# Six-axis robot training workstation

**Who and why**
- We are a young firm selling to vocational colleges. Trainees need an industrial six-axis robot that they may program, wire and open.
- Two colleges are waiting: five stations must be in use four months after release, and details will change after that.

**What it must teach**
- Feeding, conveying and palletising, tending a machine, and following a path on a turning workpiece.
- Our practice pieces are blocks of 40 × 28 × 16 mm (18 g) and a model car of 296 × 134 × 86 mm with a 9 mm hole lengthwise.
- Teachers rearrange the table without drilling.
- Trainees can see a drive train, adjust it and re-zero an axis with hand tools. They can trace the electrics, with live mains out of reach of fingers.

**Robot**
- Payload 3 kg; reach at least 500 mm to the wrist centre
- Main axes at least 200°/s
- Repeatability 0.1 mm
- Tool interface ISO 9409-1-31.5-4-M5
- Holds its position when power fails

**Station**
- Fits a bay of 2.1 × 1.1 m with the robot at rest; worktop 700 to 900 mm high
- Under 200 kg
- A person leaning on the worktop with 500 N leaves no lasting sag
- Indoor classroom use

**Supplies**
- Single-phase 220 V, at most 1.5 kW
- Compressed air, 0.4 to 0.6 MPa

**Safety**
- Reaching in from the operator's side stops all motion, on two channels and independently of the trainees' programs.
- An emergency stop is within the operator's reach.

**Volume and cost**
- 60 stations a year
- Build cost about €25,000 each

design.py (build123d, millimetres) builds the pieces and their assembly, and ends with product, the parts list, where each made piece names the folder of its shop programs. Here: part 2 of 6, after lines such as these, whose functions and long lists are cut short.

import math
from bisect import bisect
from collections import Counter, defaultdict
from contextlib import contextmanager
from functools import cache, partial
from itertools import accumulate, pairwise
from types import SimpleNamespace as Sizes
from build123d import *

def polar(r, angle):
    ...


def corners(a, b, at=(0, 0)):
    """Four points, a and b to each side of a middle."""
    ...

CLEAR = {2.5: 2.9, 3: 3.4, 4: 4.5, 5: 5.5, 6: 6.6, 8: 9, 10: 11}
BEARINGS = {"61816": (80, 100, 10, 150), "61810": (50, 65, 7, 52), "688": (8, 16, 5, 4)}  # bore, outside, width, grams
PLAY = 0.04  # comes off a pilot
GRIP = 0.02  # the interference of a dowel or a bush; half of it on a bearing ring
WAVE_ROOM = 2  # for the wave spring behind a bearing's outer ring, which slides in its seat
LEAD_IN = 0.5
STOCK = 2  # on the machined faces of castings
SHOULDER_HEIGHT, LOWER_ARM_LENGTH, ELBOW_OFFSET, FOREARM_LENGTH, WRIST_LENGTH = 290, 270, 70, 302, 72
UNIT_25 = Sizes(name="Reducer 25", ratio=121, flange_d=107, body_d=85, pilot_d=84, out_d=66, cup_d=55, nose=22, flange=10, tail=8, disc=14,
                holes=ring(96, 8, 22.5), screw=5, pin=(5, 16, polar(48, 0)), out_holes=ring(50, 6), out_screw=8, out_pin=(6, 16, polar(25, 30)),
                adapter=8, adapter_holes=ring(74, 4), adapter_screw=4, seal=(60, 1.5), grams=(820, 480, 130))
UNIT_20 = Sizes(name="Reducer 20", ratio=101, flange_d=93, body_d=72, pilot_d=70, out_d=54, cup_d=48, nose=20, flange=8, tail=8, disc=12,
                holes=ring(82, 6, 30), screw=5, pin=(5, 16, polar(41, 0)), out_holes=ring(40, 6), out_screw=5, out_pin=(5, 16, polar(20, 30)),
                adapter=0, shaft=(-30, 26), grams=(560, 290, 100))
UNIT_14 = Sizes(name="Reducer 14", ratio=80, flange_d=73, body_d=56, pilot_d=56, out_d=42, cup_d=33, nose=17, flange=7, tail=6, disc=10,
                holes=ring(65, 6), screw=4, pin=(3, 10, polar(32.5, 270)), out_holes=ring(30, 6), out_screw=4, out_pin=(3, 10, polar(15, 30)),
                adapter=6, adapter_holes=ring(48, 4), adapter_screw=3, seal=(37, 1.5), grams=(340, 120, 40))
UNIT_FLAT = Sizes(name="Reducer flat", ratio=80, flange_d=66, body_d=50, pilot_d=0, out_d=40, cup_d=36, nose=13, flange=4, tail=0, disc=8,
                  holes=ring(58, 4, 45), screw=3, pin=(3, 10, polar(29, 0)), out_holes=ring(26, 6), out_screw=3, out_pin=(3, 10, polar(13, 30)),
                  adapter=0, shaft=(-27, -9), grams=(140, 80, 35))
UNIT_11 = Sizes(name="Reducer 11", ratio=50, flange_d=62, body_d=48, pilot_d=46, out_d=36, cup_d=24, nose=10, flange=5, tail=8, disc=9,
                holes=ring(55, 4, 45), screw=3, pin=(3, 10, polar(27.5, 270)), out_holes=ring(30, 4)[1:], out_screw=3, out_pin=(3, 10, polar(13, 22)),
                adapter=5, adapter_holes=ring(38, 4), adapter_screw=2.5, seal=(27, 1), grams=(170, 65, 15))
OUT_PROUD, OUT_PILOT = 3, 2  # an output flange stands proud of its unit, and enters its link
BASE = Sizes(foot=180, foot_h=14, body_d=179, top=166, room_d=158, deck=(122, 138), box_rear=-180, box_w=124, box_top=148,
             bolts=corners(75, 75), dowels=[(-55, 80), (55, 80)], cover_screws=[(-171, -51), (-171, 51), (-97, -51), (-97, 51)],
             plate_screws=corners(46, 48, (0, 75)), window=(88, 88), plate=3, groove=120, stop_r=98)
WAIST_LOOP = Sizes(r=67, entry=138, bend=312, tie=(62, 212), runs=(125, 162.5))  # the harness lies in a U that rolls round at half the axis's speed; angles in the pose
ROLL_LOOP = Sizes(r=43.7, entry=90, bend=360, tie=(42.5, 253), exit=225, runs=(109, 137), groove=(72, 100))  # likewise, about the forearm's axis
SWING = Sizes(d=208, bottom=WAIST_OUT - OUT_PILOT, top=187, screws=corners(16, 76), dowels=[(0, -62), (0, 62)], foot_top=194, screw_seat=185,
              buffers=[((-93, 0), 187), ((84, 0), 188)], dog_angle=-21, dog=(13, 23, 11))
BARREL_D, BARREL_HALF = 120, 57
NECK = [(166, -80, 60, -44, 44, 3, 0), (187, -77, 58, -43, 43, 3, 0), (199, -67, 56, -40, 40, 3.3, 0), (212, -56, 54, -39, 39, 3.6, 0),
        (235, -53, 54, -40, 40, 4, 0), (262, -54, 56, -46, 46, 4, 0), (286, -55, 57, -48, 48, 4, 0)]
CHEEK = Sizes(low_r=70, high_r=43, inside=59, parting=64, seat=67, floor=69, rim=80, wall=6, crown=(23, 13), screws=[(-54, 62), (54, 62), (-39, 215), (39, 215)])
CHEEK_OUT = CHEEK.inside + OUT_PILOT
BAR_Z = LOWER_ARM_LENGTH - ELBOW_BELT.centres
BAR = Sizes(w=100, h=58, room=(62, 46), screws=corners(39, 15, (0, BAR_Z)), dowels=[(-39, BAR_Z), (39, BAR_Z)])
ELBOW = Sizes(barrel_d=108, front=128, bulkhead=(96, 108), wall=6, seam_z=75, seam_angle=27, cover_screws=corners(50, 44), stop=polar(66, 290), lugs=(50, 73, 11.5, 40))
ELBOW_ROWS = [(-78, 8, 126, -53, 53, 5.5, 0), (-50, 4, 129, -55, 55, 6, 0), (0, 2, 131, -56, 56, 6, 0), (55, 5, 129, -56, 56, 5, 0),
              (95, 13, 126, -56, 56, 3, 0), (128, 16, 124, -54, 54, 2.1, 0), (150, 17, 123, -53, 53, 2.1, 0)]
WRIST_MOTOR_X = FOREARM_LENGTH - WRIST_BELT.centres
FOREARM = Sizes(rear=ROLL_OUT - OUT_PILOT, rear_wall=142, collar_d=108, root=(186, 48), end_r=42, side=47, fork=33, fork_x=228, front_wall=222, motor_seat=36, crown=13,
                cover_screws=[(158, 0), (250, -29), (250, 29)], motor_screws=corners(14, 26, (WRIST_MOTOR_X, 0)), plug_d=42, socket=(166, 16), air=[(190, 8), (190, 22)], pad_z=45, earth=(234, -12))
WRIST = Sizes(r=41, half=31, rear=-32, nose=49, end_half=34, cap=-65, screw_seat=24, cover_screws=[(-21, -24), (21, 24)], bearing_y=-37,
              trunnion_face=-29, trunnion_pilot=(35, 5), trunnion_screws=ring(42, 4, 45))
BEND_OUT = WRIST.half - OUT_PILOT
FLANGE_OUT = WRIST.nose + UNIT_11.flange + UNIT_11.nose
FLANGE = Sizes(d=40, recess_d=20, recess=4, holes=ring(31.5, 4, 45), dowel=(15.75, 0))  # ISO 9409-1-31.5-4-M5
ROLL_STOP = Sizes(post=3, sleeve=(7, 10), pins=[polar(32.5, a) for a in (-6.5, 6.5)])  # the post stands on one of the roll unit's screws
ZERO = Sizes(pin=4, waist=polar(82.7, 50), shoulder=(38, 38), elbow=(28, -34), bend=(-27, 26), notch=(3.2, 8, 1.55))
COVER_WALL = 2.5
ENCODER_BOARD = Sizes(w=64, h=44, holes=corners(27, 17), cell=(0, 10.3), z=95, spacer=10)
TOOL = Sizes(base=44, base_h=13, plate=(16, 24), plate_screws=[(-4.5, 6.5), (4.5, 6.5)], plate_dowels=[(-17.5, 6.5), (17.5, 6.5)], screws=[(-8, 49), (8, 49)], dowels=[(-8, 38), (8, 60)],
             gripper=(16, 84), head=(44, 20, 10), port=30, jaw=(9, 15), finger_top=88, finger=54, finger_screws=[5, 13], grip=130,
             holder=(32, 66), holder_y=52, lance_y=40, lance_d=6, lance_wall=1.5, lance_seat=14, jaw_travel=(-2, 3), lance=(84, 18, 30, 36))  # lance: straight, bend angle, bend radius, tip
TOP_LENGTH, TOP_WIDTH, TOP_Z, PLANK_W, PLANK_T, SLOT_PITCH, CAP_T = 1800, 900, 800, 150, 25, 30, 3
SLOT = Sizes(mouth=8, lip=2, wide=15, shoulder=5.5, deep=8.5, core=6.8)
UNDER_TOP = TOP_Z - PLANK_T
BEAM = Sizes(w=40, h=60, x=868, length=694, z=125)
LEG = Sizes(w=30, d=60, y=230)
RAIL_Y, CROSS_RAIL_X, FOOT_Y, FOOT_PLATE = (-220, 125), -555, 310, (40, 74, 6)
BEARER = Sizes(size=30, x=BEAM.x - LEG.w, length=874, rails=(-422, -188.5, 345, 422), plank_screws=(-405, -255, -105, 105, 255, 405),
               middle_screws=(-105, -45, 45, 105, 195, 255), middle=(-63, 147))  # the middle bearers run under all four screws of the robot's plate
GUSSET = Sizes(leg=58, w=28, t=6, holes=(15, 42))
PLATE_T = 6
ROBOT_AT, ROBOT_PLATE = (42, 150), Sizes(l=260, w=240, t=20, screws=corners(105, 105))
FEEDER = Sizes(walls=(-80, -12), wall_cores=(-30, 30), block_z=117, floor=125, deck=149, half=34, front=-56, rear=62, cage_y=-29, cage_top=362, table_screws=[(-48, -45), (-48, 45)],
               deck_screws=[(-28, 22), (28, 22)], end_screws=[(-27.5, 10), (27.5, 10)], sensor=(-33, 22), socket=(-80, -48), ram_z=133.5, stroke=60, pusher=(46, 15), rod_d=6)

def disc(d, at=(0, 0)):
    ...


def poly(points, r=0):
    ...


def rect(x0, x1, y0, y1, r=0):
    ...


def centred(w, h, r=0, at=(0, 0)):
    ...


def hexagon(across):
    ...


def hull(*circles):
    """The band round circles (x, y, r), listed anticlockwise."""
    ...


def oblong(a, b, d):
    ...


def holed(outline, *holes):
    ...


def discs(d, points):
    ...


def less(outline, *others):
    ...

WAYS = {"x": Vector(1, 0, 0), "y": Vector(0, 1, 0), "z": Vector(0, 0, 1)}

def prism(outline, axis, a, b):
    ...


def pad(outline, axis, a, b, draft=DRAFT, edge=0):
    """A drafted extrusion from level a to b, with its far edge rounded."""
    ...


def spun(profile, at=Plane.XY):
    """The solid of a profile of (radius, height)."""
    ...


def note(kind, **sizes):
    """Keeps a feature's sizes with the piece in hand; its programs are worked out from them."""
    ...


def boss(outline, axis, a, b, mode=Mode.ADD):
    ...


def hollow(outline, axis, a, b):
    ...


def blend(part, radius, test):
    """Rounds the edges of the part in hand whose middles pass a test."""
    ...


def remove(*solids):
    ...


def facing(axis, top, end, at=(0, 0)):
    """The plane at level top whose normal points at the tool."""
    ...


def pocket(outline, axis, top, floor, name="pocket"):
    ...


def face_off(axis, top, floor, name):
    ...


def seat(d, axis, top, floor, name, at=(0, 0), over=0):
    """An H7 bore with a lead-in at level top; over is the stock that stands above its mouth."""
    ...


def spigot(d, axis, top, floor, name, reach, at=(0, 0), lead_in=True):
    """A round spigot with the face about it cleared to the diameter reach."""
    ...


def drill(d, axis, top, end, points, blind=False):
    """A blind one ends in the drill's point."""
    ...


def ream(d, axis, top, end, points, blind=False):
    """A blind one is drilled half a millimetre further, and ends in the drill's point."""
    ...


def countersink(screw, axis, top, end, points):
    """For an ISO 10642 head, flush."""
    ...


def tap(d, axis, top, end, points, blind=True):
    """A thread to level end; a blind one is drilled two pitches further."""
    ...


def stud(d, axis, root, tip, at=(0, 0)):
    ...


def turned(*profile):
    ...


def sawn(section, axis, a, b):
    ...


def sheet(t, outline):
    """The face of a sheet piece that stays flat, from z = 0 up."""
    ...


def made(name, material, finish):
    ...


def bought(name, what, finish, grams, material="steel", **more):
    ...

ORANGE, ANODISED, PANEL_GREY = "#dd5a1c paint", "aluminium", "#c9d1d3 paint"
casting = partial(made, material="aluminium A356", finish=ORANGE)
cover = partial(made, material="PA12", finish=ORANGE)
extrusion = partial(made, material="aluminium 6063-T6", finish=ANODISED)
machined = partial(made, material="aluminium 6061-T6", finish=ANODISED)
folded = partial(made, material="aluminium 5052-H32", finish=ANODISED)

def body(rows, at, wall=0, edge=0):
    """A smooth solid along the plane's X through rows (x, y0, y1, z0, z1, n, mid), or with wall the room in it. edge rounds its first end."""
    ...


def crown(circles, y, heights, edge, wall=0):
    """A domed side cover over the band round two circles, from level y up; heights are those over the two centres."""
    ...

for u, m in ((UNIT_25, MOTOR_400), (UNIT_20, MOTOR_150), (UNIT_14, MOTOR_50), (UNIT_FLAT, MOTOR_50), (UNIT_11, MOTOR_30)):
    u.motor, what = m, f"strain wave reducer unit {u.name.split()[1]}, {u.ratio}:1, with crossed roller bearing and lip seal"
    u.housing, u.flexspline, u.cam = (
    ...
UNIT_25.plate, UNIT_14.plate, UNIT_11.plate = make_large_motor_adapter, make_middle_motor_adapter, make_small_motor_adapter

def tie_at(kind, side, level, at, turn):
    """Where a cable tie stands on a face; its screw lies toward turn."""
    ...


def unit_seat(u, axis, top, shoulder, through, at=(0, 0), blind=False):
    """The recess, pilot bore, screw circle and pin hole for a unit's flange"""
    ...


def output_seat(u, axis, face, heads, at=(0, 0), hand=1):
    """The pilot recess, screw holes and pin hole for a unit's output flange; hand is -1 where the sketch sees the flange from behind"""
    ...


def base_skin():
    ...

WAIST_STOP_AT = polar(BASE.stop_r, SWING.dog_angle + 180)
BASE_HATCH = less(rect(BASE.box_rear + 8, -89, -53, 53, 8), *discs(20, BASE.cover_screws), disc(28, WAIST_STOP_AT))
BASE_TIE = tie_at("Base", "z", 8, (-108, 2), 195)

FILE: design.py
@cache
def base_room():
    """A chamber with a groove for the cable loop above the deck, one for the motor below it, and the connector box"""
    with BuildPart() as room:
        r, (low, high) = BASE.room_d / 2, BASE.deck
        bore = UNIT_25.pilot_d / 2 - STOCK - 1
        floor, under, hub = BASE.groove, BASE.groove - 13, UNIT_25.flange_d / 2
        add(spun([(0, -40), (r + 2, -40), (r + 1, under - 6), (r - 5, under), (bore + 9, under), (bore + 5, low), (bore, low),
                  (bore, high + STOCK), (hub, high + STOCK), (hub + 0.6, floor + 2), (hub + 2.6, floor), (r - 2, floor), (r, floor + 2), (r, 200), (0, 200)]))
        boss(BASE_HATCH, "z", 8, 200)
        boss(rect(-44, 44, 8, under - 3, 8), "x", -120, -50)
        boss(centred(*BASE.window, 6, (0, 75)), "x", BASE.box_rear - 1, -160)
        boss(centred(200, 400), "x", BASE.box_rear - 40, BASE.box_rear)
    return room.part


@casting("Base")
def make_base():
    with BuildPart() as base:
        add(base_skin())
        remove(base_room())
        face_off("z", -STOCK, 0, "foot")
        drill(CLEAR[10], "z", 0, BASE.foot_h, BASE.bolts)
        ream(6, "z", 0, 9, BASE.dowels, blind=True)
        face_off("z", BASE.top + STOCK, BASE.top, "rim")
        pocket(less(rect(-200, -30, -75, 75), disc(BASE.body_d - 2)), "z", BASE.box_top + STOCK, BASE.box_top, "cover seat")
        pocket(disc(UNIT_25.flange_d + 12), "z", BASE.deck[1] + STOCK, BASE.deck[1], "deck")
        unit_seat(UNIT_25, "z", BASE.deck[1], BASE.deck[1], BASE.deck[0], blind=True)
        pocket(oblong(*(polar(WAIST_LOOP.r, WAIST_LOOP.entry + a) for a in (-2, 14)), 23.6), "z", BASE.deck[1], BASE.groove - 20, "cable way")
        tap(12, "z", BASE.box_top, BASE.box_top - 21, [WAIST_STOP_AT])
        ream(ZERO.pin, "z", BASE.top, BASE.top - 8, [ZERO.waist], blind=True)
        tap(3, "z", BASE_TIE.level, 0, [BASE_TIE.screw], blind=False)
        tap(4, "z", BASE.box_top, BASE.box_top - 10, BASE.cover_screws)
        tap(4, "x", BASE.box_rear, BASE.box_rear + 8, BASE.plate_screws)
    return base.part


@cover("Base cover")
def make_base_cover():
    with BuildPart() as lid:
        add(pad(rect(BASE.box_rear, -60, -59, 59, 6), "z", 0, 7, edge=3))
        hollow([disc(BASE.body_d + 2), disc(20, WAIST_STOP_AT)], "z", 0, 7)
        hollow(rect(-164, -104, -46, 46, 8), "z", 0, 7 - COVER_WALL)
        hollow(discs(CLEAR[4], BASE.cover_screws), "z", 0, 7)
        hollow(discs(8.5, BASE.cover_screws), "z", 4, 7)
    return lid.part


# The connector plate: x across, y up, z out of the base
MOTOR_SOCKET, SIGNAL_SOCKET, EARTH_STUD = (-22, 53), (12, 44), (6, 66)
BASE_AIR = [(35, 40), (35, 56)]  # the two lines that the tool uses
BOARD_SPACERS = [(x, ENCODER_BOARD.z + y) for x, y in ENCODER_BOARD.holes]


@made("Connector plate", "mild steel S235", "dark grey paint")
def make_connector_plate():
    with BuildPart() as plate:
        sheet(BASE.plate, holed(centred(108, 112, 5, (0, 75)), *discs(CLEAR[4], [*BASE.plate_screws, EARTH_STUD]), disc(32.5, MOTOR_SOCKET), disc(16.5, SIGNAL_SOCKET), *discs(8.5, BASE_AIR)))
        tap(3, "z", BASE.plate, 0, BOARD_SPACERS, blind=False)
    return plate.part


INSERT = (4, 19)  # where the contact inserts of a round connector lie


def make_connector(thread):
    with BuildPart() as plug:
        r = thread / 2
        boss(hexagon(thread + 3), "z", 0, 4)
        turned((0, 4), (r + 0.5, 4), (r + 0.5, 7), (r + 2.5, 7), (r + 2.5, 19), (r + 1, 20), (r + 1, 29), (r + 2, 29), (r + 2, 37), (r - 2, 40), (0, 40))
        stud(thread, "z", 0, -8)
        for a, b in ((-8, INSERT[0]), (INSERT[1], 40)):
            hollow(disc(thread - 7), "z", a, b)
    return plug.part


SIGNAL_CONNECTOR = bought("Signal connector", "round connector M16, 12 poles, 60 V 3 A, keyed, with its plug", "nickel", 45, "zinc")(partial(make_connector, 16))
MOTOR_CONNECTOR = bought("Motor connector", "round connector M32, 35 poles, 500 V 13 A, keyed, with its plug", "nickel", 160, "zinc")(partial(make_connector, 32))


@bought("Bulkhead union", "bulkhead union M8, for 4 mm tube at both ends", "brass", 6, "brass")
def make_bulkhead_union():
    with BuildPart() as union:
        boss(hexagon(10), "z", 0, 5)
        turned((0, 5), (4, 5), (4, 13), (3, 13), (3, 14), (4.2, 14), (4.2, 15), (0, 15))
        stud(8, "z", 0, -9)
        hollow(disc(4), "z", -9, 15)
    return union.part


@bought("Air fitting", "push-in fitting M5, for 4 mm tube", "brass", 3, "brass")
def make_air_fitting():
    with BuildPart() as fitting:
        boss(hexagon(8), "z", 0, 5)
        turned((0, 5), (4, 5), (4, 13), (3, 13), (3, 14), (4.2, 14), (4.2, 15), (0, 15))
        stud(5, "z", 0, -3.5)
        hollow(disc(2.2), "z", -4, 5)
        hollow(disc(4), "z", 5, 15)
    return fitting.part


@bought("Throttle", "one-way flow control valve M5, meter-out, for 4 mm tube", "nickel", 8, "brass")
def make_throttle():
    with BuildPart() as throttle:
        add(make_air_fitting())
        boss(disc(5, (0, 9)), "x", 3, 10)
        boss(disc(7, (0, 9)), "x", 10, 14)
        note("stud", at=Vector(), out=WAYS["z"], d=5, depth=3.5)
    return throttle.part


def board(sizes, more=()):
    with BuildPart() as blank:
        boss(holed(centred(sizes.w, sizes.h, 2), *discs(3.2, [*sizes.holes, *more])), "z", 0, 1.6)
    return blank.part


LUG_T, LUG_LENGTH = 1.5, 14


@bought("Earth lug", "ring earth lug M4 with toothed lock washer, for 1.5 mm2", "tin", 1, "copper")
def make_earth_lug():
    with BuildPart() as lug:
        boss([disc(8), rect(-2, 2, 0, LUG_LENGTH)], "z", 0, LUG_T)
        boss(disc(4, (0, 2.5)), "y", 7, LUG_LENGTH)
        hollow(disc(4.3), "z", 0, LUG_T)
    return lug.part


@made("Encoder board", "FR4", "green")
def make_encoder_board():
    return board(ENCODER_BOARD, corners(8.5, 0, ENCODER_BOARD.cell)[::2])  # two more holes fasten the cell's holder


WAIST_TIE = tie_at("Waist", "-z", SWING.bottom + 3, polar(*WAIST_LOOP.tie), WAIST_LOOP.tie[1] + 90)
DOG_END = SWING.bottom - SWING.dog[2]


def waist_dog(more):
    """The outline of the lug under the swing plate's rim, which meets the stop 3 degrees beyond each end of the range."""
    return centred(SWING.dog[0] + more, SWING.dog[1] + more, 2 + more / 2).moved(Rot(0, 0, SWING.dog_angle) * Pos(BASE.stop_r - 1.5, 0))


@cache
def swing_plate_skin():
    with BuildPart() as skin:
        add(pad(disc(SWING.d), "z", SWING.bottom - STOCK, SWING.top + STOCK, edge=6))
        add(pad(oblong((81, -18), (81, 18), 34), "z", SWING.top - 2, SWING.top + 12, 28, edge=5))
        blend(skin, 3, lambda p: abs(p.Z - SWING.top - STOCK) < 0.01 and math.hypot(p.X - 81, max(abs(p.Y) - 18, 0)) < 16)
        add(pad(waist_dog(0), "z", SWING.bottom - STOCK, DOG_END - STOCK))
    return skin.part


@casting("Swing plate")
def make_swing_plate():
    with BuildPart() as plate:
        add(swing_plate_skin())
        face_off("z", DOG_END - STOCK, DOG_END, "end of the dog")
        pocket(holed(disc(SWING.d + 32), waist_dog(0.4)), "z", SWING.bottom - STOCK, SWING.bottom, "underside")
        output_seat(UNIT_25, "z", SWING.bottom, SWING.top)
        pocket(WAIST_TIE.seat, "z", SWING.bottom, WAIST_TIE.level, "seat for the cable tie")
        tap(3, "z", WAIST_TIE.level, WAIST_TIE.level + 7, [WAIST_TIE.screw])
        ream(ZERO.pin, "z", SWING.bottom, SWING.top + STOCK, [ZERO.waist])
        pocket(hull((49, -22, 13), (49, 22, 13), (22, 77, 13), (-22, 77, 13), (-68, 18, 13), (-68, -18, 13), (-22, -77, 13), (22, -77, 13)), "z", SWING.top + 13, SWING.top, "housing seat")
        pocket(disc(68), "z", SWING.top, SWING.screw_seat, "screw seat")
        for at, level in SWING.buffers:  # the lower arm meets them just beyond each end of its range
            pocket(disc(18, at), "z", SWING.top + 13, level, "buffer seat")
            tap(6, "z", level, level - 12, [at])
        pocket(rect(-66, -43, -22, 18, 7.5), "z", SWING.top, SWING.bottom - 0.5, "cable way")
        tap(6, "z", SWING.top, SWING.top - 13, SWING.screws)
        ream(6 - GRIP, "z", SWING.top, SWING.top - 11, SWING.dowels, blind=True)
    return plate.part


SHOULDER = (0, SHOULDER_HEIGHT)
UPRIGHT = Plane((0, 0, 0), x_dir=(0, 0, 1), z_dir=(0, 1, 0))
SHOULDER_FLANGE = CHEEK_OUT - UNIT_25.nose - UNIT_25.flange
BEARING_Y = -CHEEK.inside - 1


@cache
def swing_housing_skin():
    with BuildPart() as skin:
        for side in (1, -1):
            add(pad(disc(BARREL_D, SHOULDER), "y", 0, side * (BARREL_HALF + STOCK), 1.1, edge=3))
            add(pad(rect(-33, 33, 168, SWING.foot_top + 4, 5), "y", 0, side * 86, 1.1, edge=4))
        add(pad(disc(91, SHOULDER), "y", -BARREL_HALF, BEARING_Y - 10 - STOCK))
        add(body(NECK, UPRIGHT))
    return skin.part


@cache
def swing_housing_room():
    """The motor's room, and the way up to it for the cables"""
    with BuildPart() as room:
        wall, recess, bore = SHOULDER_FLANGE - 14, UNIT_25.flange_d / 2 - STOCK, UNIT_25.pilot_d / 2 - STOCK
        add(spun([(0, -100), (36.5, -100), (36.5, -49), (46, -49), (52, -43), (52, wall - 4), (48, wall), (bore, wall), (bore, SHOULDER_FLANGE + STOCK), (recess, SHOULDER_FLANGE + STOCK), (recess, 100), (0, 100)], facing("y", 0, -1, SHOULDER)))
        boss(poly([(-66, 170), (46, 170), (46, 228), (-44, 228), (-46, 208), (-66, 186)], 6), "y", -20, 20)
        boss(centred(72, 62, 22), "z", 170, 229)
        boss(rect(-38, 38, -30, wall - 3, 12), "z", 220, 268)
        boss(centred(300, 300), "z", 140, SWING.top - STOCK)
    return room.part


@casting("Swing housing")
def make_swing_housing():
    with BuildPart() as housing:
        add(swing_housing_skin())
        remove(swing_housing_room())
        face_off("z", SWING.top - STOCK, SWING.top, "foot")
        drill(CLEAR[6], "z", SWING.top, SWING.foot_top + 5, SWING.screws)
        ream(6, "z", SWING.top, SWING.foot_top + 5, SWING.dowels)
        for side in (1, -1):
            pocket(rect(-45, 45, SWING.foot_top, SWING.foot_top + 22, 8), "y", side * 86, side * 69, "screw seats")
        pocket(disc(BARREL_D + 16, SHOULDER), "y", BARREL_HALF + STOCK, BARREL_HALF, "barrel face")
        unit_seat(UNIT_25, "y", BARREL_HALF, SHOULDER_FLANGE, SHOULDER_FLANGE - 14, SHOULDER)
        pocket(disc(100, SHOULDER), "y", BEARING_Y - 10 - STOCK, BEARING_Y - 10, "spigot end")
        spigot(84, "y", BEARING_Y - 10, -BARREL_HALF, "bearing shoulder", BARREL_D + 16, SHOULDER, lead_in=False)
        spigot(80 + GRIP / 2, "y", BEARING_Y - 10, BEARING_Y, "bearing seat", BARREL_D, SHOULDER)  # 61816
        ream(ZERO.pin, "y", -BARREL_HALF, 6 - BARREL_HALF, [(ZERO.shoulder[0], SHOULDER_HEIGHT + ZERO.shoulder[1])], blind=True)
    return housing.part


ELBOW_AXIS = (0, LOWER_ARM_LENGTH)
ELBOW_STOP_AT = (ELBOW.stop[0], LOWER_ARM_LENGTH + ELBOW.stop[1])
ARM_TIES = [tie_at("Arm", "-y", -CHEEK.floor, (0, z), 270) for z in (80, 187)]
CHEEK_CIRCLES = ((0, 0, CHEEK.low_r), (*ELBOW_AXIS, CHEEK.high_r))


def cheek(side, inside):
    """A tray with its rim and four bosses for the cover."""
    with BuildPart() as tray:
        outline = hull(*CHEEK_CIRCLES)
        add([pad(outline, "y", side * CHEEK.parting, side * inside, edge=3), pad(outline, "y", side * CHEEK.parting, side * (CHEEK.rim + STOCK))])
        remove(pad(hull(*((x, z, r - CHEEK.wall) for x, z, r in CHEEK_CIRCLES)), "y", side * (CHEEK.rim + STOCK + 1), side * CHEEK.floor, 4, edge=3))
        add([pad(disc(13, at), "y", side * (CHEEK.floor - 1), side * (CHEEK.rim + STOCK), 3) for at in CHEEK.screws])
    return tray.part


@cache
def lower_arm_skin():
    with BuildPart() as skin:
        add(cheek(1, CHEEK.inside))
        add(pad(centred(BAR.w, BAR.h, 9, (0, BAR_Z)), "y", CHEEK.inside + 1, -CHEEK.inside - STOCK, 1.05))
        blend(skin, 3, lambda p: abs(p.Y - CHEEK.inside) < 0.01 and abs(p.X) < BAR.w / 2 + 0.5 and abs(p.Z - BAR_Z) < BAR.h / 2 + 0.5)
    return skin.part


BAR_ROOM = centred(*BAR.room, 5, (0, BAR_Z))


@cache
def lower_arm_room():
    return prism(BAR_ROOM, "y", -100, 110)  # for the elbow's motor


@casting("Lower arm")
def make_lower_arm():
    with BuildPart() as arm:
        add(lower_arm_skin())
        remove(lower_arm_room())
        face_off("y", -CHEEK.inside - STOCK, -CHEEK.inside, "end of the cross bar")
        tap(5, "y", -CHEEK.inside, 14 - CHEEK.inside, BAR.screws)
        ream(6 - GRIP, "y", -CHEEK.inside, 10 - CHEEK.inside, BAR.dowels, blind=True)
        output_seat(UNIT_25, "y", CHEEK.inside, CHEEK.seat, hand=-1)
        output_seat(UNIT_20, "y", CHEEK.inside, CHEEK.seat, ELBOW_AXIS, hand=-1)
        tap(8, "y", CHEEK.inside, CHEEK.floor, [ELBOW_STOP_AT], blind=False)
        drill(14, "y", CHEEK_OUT, CHEEK.floor, [ELBOW_AXIS])
        face_off("y", CHEEK.rim + STOCK, CHEEK.rim, "rim")
        for outline, name in ((disc(68), "shoulder screw seat"), (disc(54, ELBOW_AXIS), "elbow screw seat"), (centred(93, 56, 5.5, (0, BAR_Z)), "motor plate seat")):
            pocket(outline, "y", CHEEK.floor + 3, CHEEK.seat, name)
        tap(4, "y", CHEEK.seat, CHEEK.seat - 11, BAR.screws)
        tap(4, "y", CHEEK.rim, CHEEK.rim - 10, CHEEK.screws)
    return arm.part


@cache
def lower_arm_plate_skin():
    with BuildPart() as skin:
        add(cheek(-1, CHEEK.inside - STOCK))
        add([pad(disc(114), "y", 1 - CHEEK.floor, -77, 6), pad(disc(76, ELBOW_AXIS), "y", 1 - CHEEK.floor, -74, 6)])
    return skin.part


@cache
def lower_arm_plate_room():
    """Openings for the harness, inside both bearings and over the cross bar"""
    with BuildPart() as room:
        add([pad(outline, "y", -CHEEK.parting, end, -2) for end in (-90, -50) for outline in (disc(92), disc(58, ELBOW_AXIS), centred(44, 44, 10, (0, BAR_Z)))])
    return room.part


@casting("Lower arm plate")
def make_lower_arm_plate():
    with BuildPart() as plate:
        add(lower_arm_plate_skin())
        remove(lower_arm_plate_room())
        face_off("y", STOCK - CHEEK.inside, -CHEEK.inside, "inner face")
        seat(100, "y", -CHEEK.inside, BEARING_Y - 10 - WAVE_ROOM, "bearing seat")  # 61816
        seat(65, "y", -CHEEK.inside, BEARING_Y - 7 - WAVE_ROOM, "bearing seat", ELBOW_AXIS)  # 61810
        ream(ZERO.pin, "y", -CHEEK.inside, -77, [ZERO.shoulder])
        ream(ZERO.pin, "y", -CHEEK.inside, -CHEEK.floor - 1, [(ZERO.elbow[0], LOWER_ARM_LENGTH + ZERO.elbow[1])])
        drill(CLEAR[5], "y", -CHEEK.inside, -CHEEK.floor - 1, BAR.screws)
        ream(6, "y", -CHEEK.inside, -CHEEK.floor - 1, BAR.dowels)
        face_off("y", -CHEEK.rim - STOCK, -CHEEK.rim, "rim")
        pocket(centred(93, 50, 5.5, (0, BAR_Z)), "y", -CHEEK.floor - 3, -CHEEK.seat, "screw seat")
        tap(3, "y", -CHEEK.floor, -CHEEK.inside, [tie.screw for tie in ARM_TIES], blind=False)
        tap(4, "y", -CHEEK.rim, 10 - CHEEK.rim, CHEEK.screws)
    return plate.part


def side_cover(circles, y, heights, edge, screws, d, wall):
    """A domed shell with a sunk boss at each screw."""
    with BuildPart() as shell:
        room = crown(circles, y, heights, edge, wall).cut(*(prism(disc(2 * d + 5, at), "y", y - 1, y + 30) for at in screws))
        add(crown(circles, y, heights, edge))
        remove(room)
        hollow(discs(CLEAR[d], screws), "y", y - 1, y + 30)
        hollow(discs(2 * d + 0.5, screws), "y", y + 4, y + 30)
    return shell.part


@cover("Lower arm cover")
def make_lower_arm_cover():
    return side_cover([(x, z, r - 0.5) for x, z, r in CHEEK_CIRCLES], CHEEK.rim, CHEEK.crown, 17, CHEEK.screws, 4, COVER_WALL)


LENGTHWISE = Plane((0, 0, 0), x_dir=(1, 0, 0), z_dir=(0, -1, 0))
SEAM = Plane(Pos(0, 0, ELBOW.seam_z) * Rot(0, -ELBOW.seam_angle, 0))
ROLL_AXIS, ROLL_NOTCH = (0, ELBOW_OFFSET), FOREARM.collar_d / 2 + 2.5
ELBOW_FLANGE = CHEEK_OUT - UNIT_20.nose - UNIT_20.flange
ELBOW_TIE = tie_at("Roll", SEAM, 0, (15, -40), 0)


def loop_groove(at=(0, 0), stock=0):
    inner, outer = ROLL_LOOP.groove
    return holed(disc(outer - 2 * stock, at), disc(inner + 2 * stock, at))


@cache
def elbow_body(wall=0):
    rear = ELBOW_ROWS[0][0] + wall + 1
    return body(ELBOW_ROWS, LENGTHWISE, wall, edge=13) - prism(poly([(rear, 0), (rear + 2, 70), (-100, 70), (-100, -70), (rear + 2, -70)]), "z", -10, 150)


@cache
def elbow_skin():
    with BuildPart() as skin:
        for side in (1, -1):
            add(pad(disc(ELBOW.barrel_d), "y", 0, side * (BARREL_HALF + STOCK), 1.1, edge=2))
        add(pad(disc(61), "y", -BARREL_HALF, BEARING_Y - 7 - STOCK))
        add(elbow_body())
        inner, outer, low, high = ELBOW.lugs  # they meet the stop pin 3 degrees beyond each end of the range
        add([pad(rect(k * inner, k * outer, low, high, 3), "y", 24, BARREL_HALF - 1, edge=2) for k in (1, -1)])
    return skin.part


@cache
def elbow_room():
    """Room for the roll motor and the plugs, the elbow unit's recess, and the chamber for the cable loop"""
    with BuildPart() as room:
        wall, (back, front), across = ELBOW_FLANGE - 11, ELBOW.bulkhead, facing("y", 0, -1)
        add(elbow_body(ELBOW.wall))
        hollow(centred(300, 300), "x", back, 200)
        hollow(disc(ELBOW.barrel_d - 2), "y", wall, 70)
        hollow(discs(14, ELBOW.cover_screws), SEAM, -17, 10)
        hollow(rect(-6, 17, -22, 7, 4).moved(ELBOW_TIE.place), SEAM, -12, 10)
        hollow([rect(88, 150, *sorted((13 * side, 70 * side))) for side in (1, -1)], SEAM, -4, 10)
        hollow(rect(95, 150, -14, 14), SEAM, -2, 10)
        recess, bore = UNIT_20.flange_d / 2 - STOCK, UNIT_20.pilot_d / 2 - STOCK
        add(spun([(0, -100), (19, -100), (19, -48), (41, -48), (46, -43), (46, wall - 5), (42, wall - 1), (bore, wall - 1), (bore, ELBOW_FLANGE + STOCK), (recess, ELBOW_FLANGE + STOCK), (recess, 100), (0, 100)], across))
        chamber, bore = ROLL_LOOP.groove[1] / 2 - STOCK, UNIT_14.pilot_d / 2 - STOCK
        add(spun([(0, back - 5), (bore, back - 5), (bore, front + STOCK), (chamber, front + STOCK), (chamber, ELBOW.front + STOCK), (70, ELBOW.front + STOCK), (70, 170), (0, 170)], facing("x", 0, -1, ROLL_AXIS)))
        boss(rect(-140, 150, -70, 70), SEAM, STOCK, 140)
    return room.part


@casting("Elbow housing")
def make_elbow_housing():
    with BuildPart() as housing:
        add(elbow_skin())
        remove(elbow_room())
        pocket(disc(ELBOW.barrel_d + 16), "y", BARREL_HALF + STOCK, BARREL_HALF, "barrel face")
        unit_seat(UNIT_20, "y", BARREL_HALF, ELBOW_FLANGE, ELBOW_FLANGE - 12)
        pocket(disc(70), "y", BEARING_Y - 7 - STOCK, BEARING_Y - 7, "spigot end")
        spigot(54, "y", BEARING_Y - 7, -BARREL_HALF, "bearing shoulder", ELBOW.barrel_d + 16, lead_in=False)
        spigot(50 + GRIP / 2, "y", BEARING_Y - 7, BEARING_Y, "bearing seat", 90)  # 61810
        ream(ZERO.pin, "y", -BARREL_HALF, 5 - BARREL_HALF, [ZERO.elbow], blind=True)
        face_off("x", ELBOW.front + STOCK, ELBOW.front, "collar")
        pocket(centred(*ZERO.notch, (0, ELBOW_OFFSET - ROLL_NOTCH)), "x", ELBOW.front, ELBOW.front - 4, "zero notch")
        pocket(disc(ROLL_LOOP.groove[1], ROLL_AXIS), "x", ELBOW.front, ELBOW.bulkhead[1], "cable chamber")
        pocket(loop_groove(ROLL_AXIS), "x", ELBOW.bulkhead[1], ROLL_LOOP.runs[0] - 5, "groove for the loop")
        unit_seat(UNIT_14, "x", ELBOW.bulkhead[1], ELBOW.bulkhead[1], ELBOW.bulkhead[0], ROLL_AXIS)
        pocket(oblong(*(polar(43, ROLL_LOOP.entry + a) for a in (-3, 14)), 13.6).moved(Pos(*ROLL_AXIS)), "x", ELBOW.bulkhead[1], ELBOW.bulkhead[0] - 0.5, "cable way")
        face_off(SEAM, STOCK + 1, 0, "cover seat")
        tap(4, SEAM, 0, -10, ELBOW.cover_screws)
        tap(3, SEAM, 0, -8, [ELBOW_TIE.screw])
    return housing.part


@cover("Elbow cover")
def make_elbow_cover():
    with BuildPart() as shell:
        add(elbow_body())
        hollow(centred(600, 300), SEAM, -200, 0)
        remove(elbow_body(COVER_WALL + 0.5).cut(*(prism(d, SEAM, -1, 120) for d in discs(13, ELBOW.cover_screws))))
        hollow(discs(CLEAR[4], ELBOW.cover_screws), SEAM, -1, 120)
        hollow(discs(8.5, ELBOW.cover_screws), SEAM, 4, 120)
    return shell.part


WRIST_AXIS = (FOREARM_LENGTH, 0)
FOREARM_COVER = ((FOREARM.root[0] + 2, 0, FOREARM.root[1] - 6), (*WRIST_AXIS, FOREARM.end_r - 3))
BEND_FLANGE = BEND_OUT + UNIT_FLAT.nose
ROLL_TIE = tie_at("Roll", "-x", ROLL_LOOP.runs[1] + 8.5, polar(*ROLL_LOOP.tie), ROLL_LOOP.tie[1] + 90)
WRIST_TIE = tie_at("Wrist", "-y", -FOREARM.side, (260, 0), 180)


@cache
def forearm_skin():
    with BuildPart() as skin:
        r = FOREARM.collar_d / 2
        for side in (1, -1):
            add(pad(hull((FOREARM.root[0], 0, FOREARM.root[1]), (*WRIST_AXIS, FOREARM.end_r)), "y", 0, side * (FOREARM.side + STOCK), 1.1, edge=5))
        with BuildSketch(Plane.XY):
            with BuildLine():
                Polyline((196, 40), (196, 0), (FOREARM.rear - 20, 0), (FOREARM.rear - 20, r), (FOREARM.rear + 8, r))
                TangentArc((FOREARM.rear + 8, r), (196, 40), tangent=(1, 0))
            make_face()
        revolve(axis=Axis.X)
    return skin.part


@cache
def forearm_room():
    """The fork, the wrist motor's room with a window to each side, and the way for the driver to the roll unit's screws"""
    with BuildPart() as room:
        boss(rect(FOREARM.fork_x, 380, -FOREARM.fork, FOREARM.fork, 5), "z", -70, 70)
        wall = FOREARM.rear_wall
        add(spun([(0, wall), (26, wall), (30, wall + 6), (38, wall + 6), (42, wall + 10), (41, 166), (0, 166)], facing("x", 0, -1)))
        hollow(disc(10, ROLL_TIE.screw), "x", wall, ROLL_TIE.level + 12)
        boss(loop_groove(stock=STOCK), "x", FOREARM.rear - STOCK - 1, wall - STOCK)
        boss(rect(-39, FOREARM.motor_seat - 9, -37, 37, 8), "x", 162, FOREARM.front_wall)
        boss(centred(48, 44, 5, (WRIST_MOTOR_X, 0)), "y", 0, 80)
        boss(rect(168, 219, -31, 31, 8), "y", -80, 0)
        boss(disc(FOREARM.plug_d), "x", FOREARM.front_wall - 1, FOREARM.fork_x + 1)
        boss(disc(38, WRIST_AXIS), "y", -80, 80)
        boss(centred(200, 200), "x", 90, FOREARM.rear - STOCK)
    return room.part


@casting("Forearm")
def make_forearm():
    with BuildPart() as arm:
        add(forearm_skin())
        remove(forearm_room())
        face_off("x", FOREARM.rear - STOCK, FOREARM.rear, "collar")
        output_seat(UNIT_14, "x", FOREARM.rear, FOREARM.rear_wall)
        pocket(loop_groove(), "x", FOREARM.rear, FOREARM.rear_wall, "groove for the loop")
        pocket(oblong(*(polar(38.3, ROLL_LOOP.exit + a) for a in (-6, 4)), 23), "x", FOREARM.rear, FOREARM.rear_wall + 13, "cable way")
        pocket(centred(8, 15.2, 2.5).moved(ROLL_TIE.place), "x", FOREARM.rear, ROLL_TIE.level, "room for the cable tie")
        pocket(ROLL_TIE.seat, "x", FOREARM.rear, ROLL_TIE.level, "seat for the cable tie")
        tap(3, "x", ROLL_TIE.level, ROLL_TIE.level + 7, [ROLL_TIE.screw])
        ream(5 - GRIP, "x", FOREARM.rear, FOREARM.rear + 9, ROLL_STOP.pins, blind=True)  # they meet the post 3 degrees beyond each end of the range
        pocket(centred(*ZERO.notch, (0, -ROLL_NOTCH)), "x", FOREARM.rear, FOREARM.rear + 4, "zero notch")
        for side in (1, -1):
            pocket(hull((FOREARM.root[0] + 8, 0, FOREARM.root[1] + 1), (*WRIST_AXIS, FOREARM.root[1])), "y", side * (FOREARM.collar_d / 2), side * FOREARM.side, "cover seat")
            tap(3, "y", side * FOREARM.side, side * (FOREARM.side - 8), FOREARM.cover_screws[1:])
            tap(3, "y", side * FOREARM.side, side * 40, FOREARM.cover_screws[:1], blind=False)
        unit_seat(UNIT_FLAT, "y", FOREARM.side, BEND_FLANGE, FOREARM.fork, WRIST_AXIS)
        pocket(centred(52, 66, 5.5, (WRIST_MOTOR_X, 0)), "y", FOREARM.side, FOREARM.motor_seat, "motor plate seat")
        tap(3, "y", FOREARM.motor_seat, FOREARM.motor_seat - 9, FOREARM.motor_screws, blind=False)
        seat(65, "y", -FOREARM.side, WRIST.bearing_y + WAVE_ROOM, "bearing seat", WRIST_AXIS)  # 61810
        pocket(disc(57, WRIST_AXIS), "y", WRIST.bearing_y + WAVE_ROOM, 0.5 - FOREARM.fork, "trunnion clearance")
        ream(ZERO.pin, "y", -FOREARM.side, -FOREARM.fork, [(FOREARM_LENGTH + ZERO.bend[0], ZERO.bend[1])])
        tap(3, "y", -FOREARM.side, 8 - FOREARM.side, [WRIST_TIE.screw])
        pocket(rect(152, 198, 0, 31, 8), "z", FOREARM.collar_d / 2, FOREARM.pad_z, "connector pad")
        tap(16, "z", FOREARM.pad_z, 30, [FOREARM.socket], blind=False)
        tap(8, "z", FOREARM.pad_z, 33, FOREARM.air, blind=False)
        tap(4, "y", -FOREARM.side, 8 - FOREARM.side, [FOREARM.earth])
    return arm.part


@cover("Forearm cover")
def make_forearm_cover():
    return side_cover(FOREARM_COVER, FOREARM.side, (FOREARM.crown, FOREARM.crown), 12, FOREARM.cover_screws, 3, 2)


@bought("Blanking plug", "blanking plug 42", "black plastic", 4, "LDPE")
def make_blanking_plug():
    with BuildPart() as plug:
        r = FOREARM.plug_d / 2
        turned((0, 1), (r + 2, 1), (r + 2, 0), (r, 0), (r, -6), (r + 0.4, -6.2), (r - 0.4, -7.8), (r - 1.2, -7.8), (r - 1.2, 0), (0, 0))
    return plug.part


@cache
def wrist_body_skin():
    with BuildPart() as skin:
        h = WRIST.end_half
        outline = hull((WRIST.nose + 12, 7 - h, 8), (WRIST.nose + 12, h - 7, 8), (0, 0.5, WRIST.r - 0.5), (WRIST.rear - 14, h - 8, 8), (WRIST.rear - 14, 8 - h, 8), (0, -0.5, WRIST.r - 0.5))
        for side in (1, -1):
            add(pad(outline, "y", 0, side * WRIST.half, edge=7))
    return skin.part


@cache
def wrist_body_room():
    return spun([(0, -70), (60, -70), (60, WRIST.rear - STOCK), (22, WRIST.rear - STOCK), (22, 28), (21, 30), (21, WRIST.nose + STOCK), (60, WRIST.nose + STOCK), (60, 90), (0, 90)], facing("x", 0, -1))


@casting("Wrist body")
def make_wrist_body():
    with BuildPart() as wrist:
        add(wrist_body_skin())
        remove(wrist_body_room())
        face_off("x", WRIST.nose + STOCK, WRIST.nose, "nose")
        unit_seat(UNIT_11, "x", WRIST.nose, WRIST.nose, WRIST.nose - 20, blind=True)
        pocket(centred(*ZERO.notch, (0, WRIST.end_half + 4.5)), "x", WRIST.nose, WRIST.nose - 4, "zero notch")
        face_off("x", WRIST.rear - STOCK, WRIST.rear, "cover seat")
        tap(3, "x", WRIST.rear, WRIST.rear + 8, WRIST.cover_screws)
        pocket(disc(32.5), "y", -WRIST.half, WRIST.screw_seat, "way to the bend unit's screws")
        pocket(disc(52), "y", -WRIST.half, WRIST.trunnion_face, "trunnion face")
        seat(WRIST.trunnion_pilot[0], "y", WRIST.trunnion_face, WRIST.trunnion_face + WRIST.trunnion_pilot[1] + 0.5, "trunnion pilot")
        tap(3, "y", WRIST.trunnion_face, WRIST.trunnion_face + 8.5, WRIST.trunnion_screws)
        ream(ZERO.pin, "y", -WRIST.half, 5 - WRIST.half, [ZERO.bend], blind=True)
        output_seat(UNIT_FLAT, "y", WRIST.half, WRIST.screw_seat)
    return wrist.part


@cover("Wrist cover")
def make_wrist_cover():
    with BuildPart() as cap:
        outline = lambda wall: centred(2 * (WRIST.half - wall), 2 * (WRIST.end_half + 0.5 - wall), 9 - wall)
        add(pad(outline(0), "x", WRIST.rear, WRIST.cap, 3, edge=6))
        remove(pad(outline(2), "x", WRIST.rear, WRIST.cap + 2, 3, edge=4).cut(*(prism(d, "x", WRIST.cap, 0) for d in discs(13, WRIST.cover_screws))))
        hollow(discs(CLEAR[3], WRIST.cover_screws), "x", WRIST.cap, WRIST.rear)
        hollow(discs(6.5, WRIST.cover_screws), "x", WRIST.cap, WRIST.rear - 4)
    return cap.part


TRUNNION_Y, TRUNNION_FLANGE = WRIST.bearing_y - BEARINGS["61810"][2], 3


@machined("Wrist trunnion")
def make_wrist_trunnion():
    """Its bearing is pressed on up to the flange at z = 0; then it is piloted in the wrist body and screwed on. The cables pass inside"""
    with BuildPart() as trunnion:
        r, wide, face, back = (50 + GRIP / 2) / 2, BEARINGS["61810"][2], WRIST.trunnion_face - TRUNNION_Y, -TRUNNION_FLANGE
        pilot, end = (WRIST.trunnion_pilot[0] - PLAY) / 2, face + WRIST.trunnion_pilot[1]
        turned((16, back), (27, back), (27, 0), (r, 0), (r, wide + 0.5), (r - 0.3, wide + 1.5), (r - 0.3, face), (pilot, face), (pilot, end - LEAD_IN), (pilot - LEAD_IN, end), (15.5, end), (15, end - 0.5), (15, back + 1))
        drill(CLEAR[3], "z", back, face, WRIST.trunnion_screws)
    return trunnion.part


@made("Tool flange", "steel C45", "steel")
def make_tool_flange():
    """z = 0 is the tool face."""
    with BuildPart() as flange:
        r, back, recess, pilot = FLANGE.d / 2, FLANGE_OUT - WRIST_LENGTH, FLANGE.recess_d / 2, UNIT_11.out_d / 2
        turned((5, -FLANGE.recess), (recess, -FLANGE.recess), (recess, -LEAD_IN), (recess + LEAD_IN, 0), (r - LEAD_IN, 0), (r, -LEAD_IN), (r, back - OUT_PILOT),
               (pilot + LEAD_IN, back - OUT_PILOT), (pilot, back - OUT_PILOT + LEAD_IN), (pilot, back), (5, back))
        tap(5, "z", 0, back, FLANGE.holes, blind=False)
        ream(5 - GRIP, "z", 0, back - OUT_PILOT, [FLANGE.dowel])
        drill(CLEAR[3], "z", 0, back, UNIT_11.out_holes)
        ream(UNIT_11.out_pin[0], "z", 0, back, [UNIT_11.out_pin[2]])
        pocket(centred(*ZERO.notch, (0, r + 3.3)).moved(Rot(0, 0, 90)), "z", 0, -3, "zero notch")
        for at in UNIT_11.out_holes:
            pocket(disc(6, at), "z", 0, -3.5, "counterbore")
    return flange.part


@bought("Sealing cap", "sealing cap 10 x 3, nitrile on a steel cup", "black rubber", 1, "rubber")
def make_sealing_cap():
    """Keeps the last reducer's grease behind the flange"""
    with BuildPart() as cap:
        turned((0, 2), (4.1, 2), (4.1, 0), (4.7, 0), (5.15, 0.6), (5.15, 3), (0, 3))
    return cap.part


# ================================================================ The tool
GRIPPER_NECK = TOOL.gripper[1] - TOOL.head[2]


@machined("Gripper adapter")
def make_gripper_adapter():
    """Stays on the flange; the tool comes off its side in one piece."""
    with BuildPart() as adapter:
        half, side = TOOL.base / 2, TOOL.plate[0]
        sawn(rect(-half, side, -3, TOOL.base_h), "x", -half, half)
        spigot(FLANGE.recess_d - PLAY, "z", -3, 0, "pilot", 80)
        drill(CLEAR[5], "z", 0, TOOL.base_h, FLANGE.holes)
        ream(5, "z", 0, TOOL.base_h, [FLANGE.dowel])
        tap(4, "y", side, side - 10, TOOL.plate_screws)
        ream(4 - GRIP, "y", side, side - 9.5, TOOL.plate_dowels, blind=True)
    return adapter.part


@machined("Tool plate")
def make_tool_plate():
    """Carries gripper and lance holder on two dowels, and goes back on the adapter on two more."""
    with BuildPart() as plate:
        half, (inner, outer) = TOOL.base / 2, TOOL.plate
        sawn(rect(-half, half, inner, outer), "z", 1, GRIPPER_NECK)
        drill(CLEAR[4], "y", inner, outer, TOOL.screws + TOOL.plate_screws)
        ream(4, "y", inner, outer, TOOL.plate_dowels)
        ream(4 - GRIP, "y", inner, outer, TOOL.dowels)
    return plate.part


GRIPPER = "parallel gripper actuator, air cylinder with return spring, bore 20, stroke 10, 42 N at 0.5 MPa, with reed switch"


@bought("Gripper body", GRIPPER, "#b9b4a8 paint", 190, "aluminium")
def make_gripper_body():
    with BuildPart() as case:
        low, high = TOOL.gripper
        boss(centred(40, 2 * TOOL.plate[0], 3), "z", low, GRIPPER_NECK)
        boss(centred(*TOOL.head[:2]), "z", GRIPPER_NECK, high)
        hollow(poly([(-7.05, high - 7.05), (7.05, high - 7.05), (7.05, high - 3), (5.05, high - 3), (5.05, high), (-5.05, high), (-5.05, high - 3), (-7.05, high - 3)]), "x", -20.5, 20.5)
        hollow(disc(20), "z", low + 6, low + 28)  # the cylinder's bore
        for x in (-20, 20):
            hollow(centred(5, 4.5, at=(x, -9)), "z", low, GRIPPER_NECK)
        tap(4, "y", TOOL.plate[0], 6, TOOL.screws)
        ream(4, "y", TOOL.plate[0], TOOL.plate[0] - 4.5, TOOL.dowels, blind=True)
        tap(5, "x", 20, 9.5, [(0, TOOL.port)], blind=False)
    return case.part


@bought("Gripper jaw", GRIPPER, "steel", 18)
def make_gripper_jaw():
    with BuildPart() as jaw:
        high, (inner, outer) = TOOL.gripper[1], TOOL.jaw
        boss(poly([(-7, high - 7), (7, high - 7), (7, high - 3.05), (5, high - 3.05), (5, high + 2), (-5, high + 2), (-5, high - 3.05), (-7, high - 3.05)]), "x", 0.1 - TOOL.jaw_travel[0], 20.5 - TOOL.jaw_travel[1])
        boss(rect(inner, outer, -5, 5), "z", high + 2, high + 21)
        tap(3, "x", outer, inner, [(0, TOOL.finger_top + z) for z in TOOL.finger_screws], blind=False)
    return jaw.part


@machined("Finger")
def make_finger():
    """x = 0 is the gripping face."""
    with BuildPart() as finger:
        sawn(rect(0, 6, -7, 7), "z", 0, TOOL.finger)
        pocket(rect(-20, 20, 26, TOOL.finger + 12), "x", 6, 4, "slim tip")
        countersink(3, "x", 6, 0, [(0, z) for z in TOOL.finger_screws])
    return finger.part


@machined("Lance holder")
def make_lance_holder():
    with BuildPart() as holder:
        low, high = TOOL.holder
        sawn(rect(-14, 14, TOOL.plate[1], TOOL.holder_y), "z", low, high)
        drill(CLEAR[4], "y", TOOL.holder_y, TOOL.plate[1], TOOL.screws)
        ream(4, "y", TOOL.plate[1], TOOL.plate[1] + 4.5, TOOL.dowels, blind=True)
        drill(TOOL.lance_d + 0.1, "z", high, high - TOOL.lance_seat, [(0, TOOL.lance_y)], blind=True)  # the lance is bonded in
        tap(5, "z", low, low + 7, [(0, TOOL.lance_y)])
        drill(4.2, "z", low, high - TOOL.lance_seat, [(0, TOOL.lance_y)], blind=True)  # the vacuum's way
    return holder.part


def lance_path():
    straight, angle, radius, tip = TOOL.lance
    turn = lambda a: Vector(0, -radius * (1 - math.cos(a)), straight + radius * math.sin(a))
    a = math.radians(angle)
    return Wire([Edge.make_line((0, 0, 0), turn(0)), Edge.make_three_point_arc(turn(0), turn(a / 2), turn(a)), Edge.make_line(turn(a), turn(a) + Vector(0, -math.sin(a), math.cos(a)) * tip)])

@made("Lance", "stainless steel 304", "stainless steel")
def make_lance():
    with BuildPart() as lance:
        sweep(holed(disc(TOOL.lance_d), disc(TOOL.lance_d - 2 * TOOL.lance_wall)), lance_path())
    return lance.part


@bought("Suction cup", "suction cup 8, nitrile, for a 6 mm stem", "grey rubber", 1, "rubber")
def make_suction_cup():
    with BuildPart() as cup:
        turned((2.9, -4), (3.8, -4), (3.8, 1), (3, 2), (4, 4), (3.4, 4), (1.5, 1.5), (1.5, 0), (2.9, 0))
    return cup.part


# ================================================================ Profiles, all sawn along z
def t_slot(x, y, turn, size=1):
    """Its mouth is at (x, y) and looks toward +y, turned by turn."""
    half = [(SLOT.mouth / 2, 1), (SLOT.mouth / 2, -SLOT.lip), (SLOT.wide / 2, -SLOT.lip), (SLOT.wide / 2, -SLOT.shoulder), (SLOT.wide / 2 + SLOT.shoulder - SLOT.deep, -SLOT.deep)]
    return poly([(a * size, b * size) for a, b in half + [(-a, b) for a, b in half[::-1]]]).moved(Pos(x, y) * Rot(0, 0, turn))


def profile_section(w, h, closed_side=False):
    """A slot in the middle of each face, a core for an M8 thread, and hollows where there is room."""
    slots = [t_slot(0, h / 2, 0), t_slot(0, -h / 2, 180), t_slot(w / 2, 0, -90)]
    slots += [centred(1.6, 2, at=(-w / 2, y)) for y in (-h / 6, h / 6)] if closed_side else [t_slot(-w / 2, 0, 90)]
    hollows = [centred(w - 5, h / 2 - 20.5, 1, (0, y * (h / 4 - 0.5))) for y in (-1, 1)] if h > 50 else []
    hollows += [rect(2.5 - w / 2, -6.5, -7, 7, 1)] * closed_side
    hollows += discs(4, corners(w / 2 - 4.3, h / 2 - 4.3)) if w > 35 else []
    return holed(less(centred(w, h, 2), *slots), disc(SLOT.core), *hollows)


WALL_CORES = [(0, y) for y in (-30, -10, 10, 30)]
WALL_SECTION = holed(less(centred(20, 80, 1.5), *(t_slot(10 * k, y, -90 * k, 0.68) for k in (-1, 1) for _, y in WALL_CORES), t_slot(0, 40, 0, 0.68), t_slot(0, -40, 180, 0.68)),
                     *discs(4.2, WALL_CORES), *(centred(16, 6, 1, (0, y)) for y in (-20, 0, 20)))
PLANK_HOLLOWS = [rect(*sorted((k * a, k * b)), 2.3, 14.2, 1) for k in (-1, 1) for a, b in ((1.2, 20), (40, 67))]
PLANK_SECTION = holed(less(rect(-PLANK_W / 2, PLANK_W / 2, 0, PLANK_T, 1.5), *(t_slot(k * SLOT_PITCH, PLANK_T, 0) for k in range(-2, 3)), *(t_slot(k * SLOT_PITCH, 0, 180) for k in (-1, 1)),
                           *(t_slot(k * PLANK_W / 2, PLANK_T / 2, -90 * k, 0.6) for k in (-1, 1))), *PLANK_HOLLOWS, *(centred(10, 6.2, 1, (k * SLOT_PITCH / 2, 19.6)) for k in (-3, -1, 1, 3)))


def profile(section, length, ends=(), across=(), screw=8, cores=((0, 0),), thread=0):
    """ends: 0 and 1 for the ends whose cores are tapped. across: (axis, place along it, diameter) of each cross hole."""
    with BuildPart() as bar:
        sawn(section, "z", 0, length)
        for end in ends:
            tap(screw, "z", end * length, abs(end * length - (thread or 3 * screw)), cores, blind=False)
        size = section.bounding_box().size
        for axis, z, d in across:
            half = (size.X if axis == "x" else size.Y) / 2
            drill(d, axis, half, -half, [(0, z)])
    return bar.part


SQUARE, RAIL_SECTION, BEAM_SECTION = profile_section(BEARER.size, BEARER.size), profile_section(LEG.w, LEG.d), profile_section(BEAM.w, BEAM.h)
BEAM_TOP, BEARER_Z = BEAM.z + BEAM.h / 2, UNDER_TOP - BEARER.size / 2
RAIL_LENGTH, TOP_RAIL_LENGTH, MIDDLE_LENGTH = 2 * BEAM.x - BEAM.w, 2 * BEARER.x - BEARER.size, BEARER.rails[2] - BEARER.rails[1] - BEARER.size
MIDDLE_START = BEARER.rails[1] + BEARER.size / 2
CROSS_RAIL_LENGTH, PLANK_LENGTH = RAIL_Y[1] - RAIL_Y[0] - LEG.w, TOP_LENGTH - 2 * CAP_T


@extrusion("Plank")
def make_plank():
    return profile(PLANK_SECTION, PLANK_LENGTH)


@extrusion("Foot beam")
def make_foot_beam():
    middle = BEAM.length / 2
    return profile(BEAM_SECTION, BEAM.length, across=[*(("x", middle + y, CLEAR[8]) for y in RAIL_Y), *(("y", middle + k * y, d) for k in (-1, 1) for y, d in ((LEG.y, CLEAR[8]), (FOOT_Y, 12.5)))])


@extrusion("Leg")
def make_leg():
    return profile(profile_section(LEG.w, LEG.d, closed_side=True), UNDER_TOP - BEAM_TOP, (0,))


@extrusion("Lower rail")
def make_lower_rail():
    return profile(RAIL_SECTION, RAIL_LENGTH, (0, 1), [("x", RAIL_LENGTH / 2 + CROSS_RAIL_X, CLEAR[8])])


@extrusion("Cross rail")
def make_cross_rail():
    return profile(RAIL_SECTION, CROSS_RAIL_LENGTH, (0, 1))


@extrusion("End bearer")
def make_end_bearer():
    middle = BEARER.length / 2
    return profile(SQUARE, BEARER.length, across=[*(("x", middle + y, CLEAR[8]) for y in BEARER.rails), *(("y", middle + y, CLEAR[6]) for y in BEARER.plank_screws)])


@extrusion("Edge rail")
def make_edge_rail():
    return profile(SQUARE, TOP_RAIL_LENGTH, (0, 1))


@extrusion("Inner rail")
def make_inner_rail():
    return profile(SQUARE, TOP_RAIL_LENGTH, (0, 1), [("x", TOP_RAIL_LENGTH / 2 + x, CLEAR[8]) for x in BEARER.middle])


@extrusion("Middle bearer")
def make_middle_bearer():
    return profile(SQUARE, MIDDLE_LENGTH, (0, 1), [("y", y - MIDDLE_START, CLEAR[6]) for y in BEARER.middle_screws])


def make_end_cap(outline, pegs):
    with BuildPart() as cap:
        add(pad(outline, "z", 0, CAP_T, edge=0.8))
        boss(pegs, "z", -8, 0)
    return cap.part


BEAM_CAP = bought("End cap 40x60", "end cap for profile 40 x 60", "black plastic", 7, "PA6")(partial(make_end_cap, centred(BEAM.w, BEAM.h, 2), disc(SLOT.core + 0.04)))
SQUARE_CAP = bought("End cap 30x30", "end cap for profile 30 x 30", "black plastic", 3, "PA6")(partial(make_end_cap, centred(30, 30, 2), disc(SLOT.core + 0.04)))
GREY_CAP = bought("Grey cap 40x60", "end cap for profile 40 x 60, grey", "light grey plastic", 7, "PA6")(partial(make_end_cap, centred(BEAM.w, BEAM.h, 2), disc(SLOT.core + 0.04)))
POST_CAP = bought("Grey cap 30x30", "end cap for profile 30 x 30, grey", "light grey plastic", 3, "PA6")(partial(make_end_cap, centred(30, 30, 2), disc(SLOT.core + 0.04)))
PLANK_CAP = bought("End strip", "end cap for profile 25 x 150", "black plastic", 14, "PA6")(partial(make_end_cap, centred(PLANK_W, PLANK_T, 1.5), [centred(27.04, 11.94, 1, (x, 8.25 - PLANK_T / 2)) for x in (-53.5, 53.5)]))


@bought("Gusset", "die-cast corner bracket 58 x 58 x 28 for slot 8", ANODISED, 55, "aluminium")
def make_gusset():
    with BuildPart() as gusset:
        leg, half, t = GUSSET.leg, GUSSET.w / 2, GUSSET.t
        boss(poly([(0, 0), (leg, 0), (leg, t), (t, leg), (0, leg)]), "y", -half, half)
        hollow(rect(t, leg, t, leg), "y", 3 - half, half - 3)
        drill(CLEAR[6], "z", t, 0, [(x, 0) for x in GUSSET.holes])
        drill(CLEAR[6], "x", t, 0, [(0, z) for z in GUSSET.holes])
    return gusset.part


FOOT_SCREWS = [(0, -26), (0, 26)]


@made("Foot plate", "mild steel S235", "zinc steel")
def make_foot_plate():
    with BuildPart() as plate:
        sheet(FOOT_PLATE[2], centred(*FOOT_PLATE[:2], 3))
        tap(12, "z", 0, FOOT_PLATE[2], [(0, 0)], blind=False)
        countersink(6, "z", 0, FOOT_PLATE[2], FOOT_SCREWS)
    return plate.part


LEVELLING_FOOT = "levelling foot M12, base 52, 5 kN"


@bought("Foot pad", LEVELLING_FOOT, "black rubber", 45, "PA6")
def make_foot_pad():
    with BuildPart() as foot:
        turned((0, 0), (25, 0), (26, 2), (26, 11), (22, 21), (14, 30), (0, 30))
    return foot.part


@bought("Foot stud", LEVELLING_FOOT, "zinc steel", 95)
def make_foot_stud():
    with BuildPart() as spindle:
        turned((0, 30), (13, 30), (11, 36), (7, 39), (7, 42), (0, 42))
        boss(hexagon(19), "z", 42, 51)
        stud(12, "z", 51, 110)
    return spindle.part


@machined("Robot plate")
def make_robot_plate():
    with BuildPart() as plate:
        p = ROBOT_PLATE
        sawn(rect(-p.w / 2, p.w / 2, 0, p.t), "x", -p.l / 2, p.l / 2)
        tap(10, "z", p.t, 0, BASE.bolts, blind=False)
        ream(6 - GRIP, "z", p.t, p.t - 10, [(y, -x) for x, y in BASE.dowels], blind=True)
        drill(CLEAR[6], "z", p.t, 0, p.screws)
        for at in p.screws:
            pocket(disc(11, at), "z", p.t, p.t - 7, "counterbore")
    return plate.part


# ================================================================ Feeders and lanes
WALL_SCREWS = [(0, y) for y in FEEDER.wall_cores]
BLOCK_H = FEEDER.deck - FEEDER.block_z
FLOOR_SCREWS = [(FEEDER.walls[1], y) for y in FEEDER.wall_cores]
SENSOR = Sizes(screws=10, t=12, eye=-3, lens=(13, 6, 9))  # the lens lies below the screws, and stands out of the mounting face
FEEDER_SENSOR_SCREWS = [(FEEDER.sensor[0] + k * SENSOR.screws, FEEDER.sensor[1]) for k in (-1, 1)]
SOCKET_SCREWS = corners(6, 0, FEEDER.socket)[::2]


@folded("Feeder base")
def make_feeder_base():
    with BuildPart() as plate:
        sheet(PLATE_T, holed(rect(-104, 12, -54, 54, 3), *discs(CLEAR[5], FEEDER.table_screws)))
        countersink(5, "z", 0, PLATE_T, [(x, y) for x in FEEDER.walls for y in FEEDER.wall_cores])
    return plate.part


@extrusion("Tall wall")
def make_tall_wall():
    return profile(WALL_SECTION, FEEDER.deck - PLATE_T, (0, 1), screw=5, cores=WALL_SCREWS)


@extrusion("Short wall")
def make_short_wall():
    return profile(WALL_SECTION, FEEDER.block_z - PLATE_T, (0, 1), screw=5, cores=WALL_SCREWS)
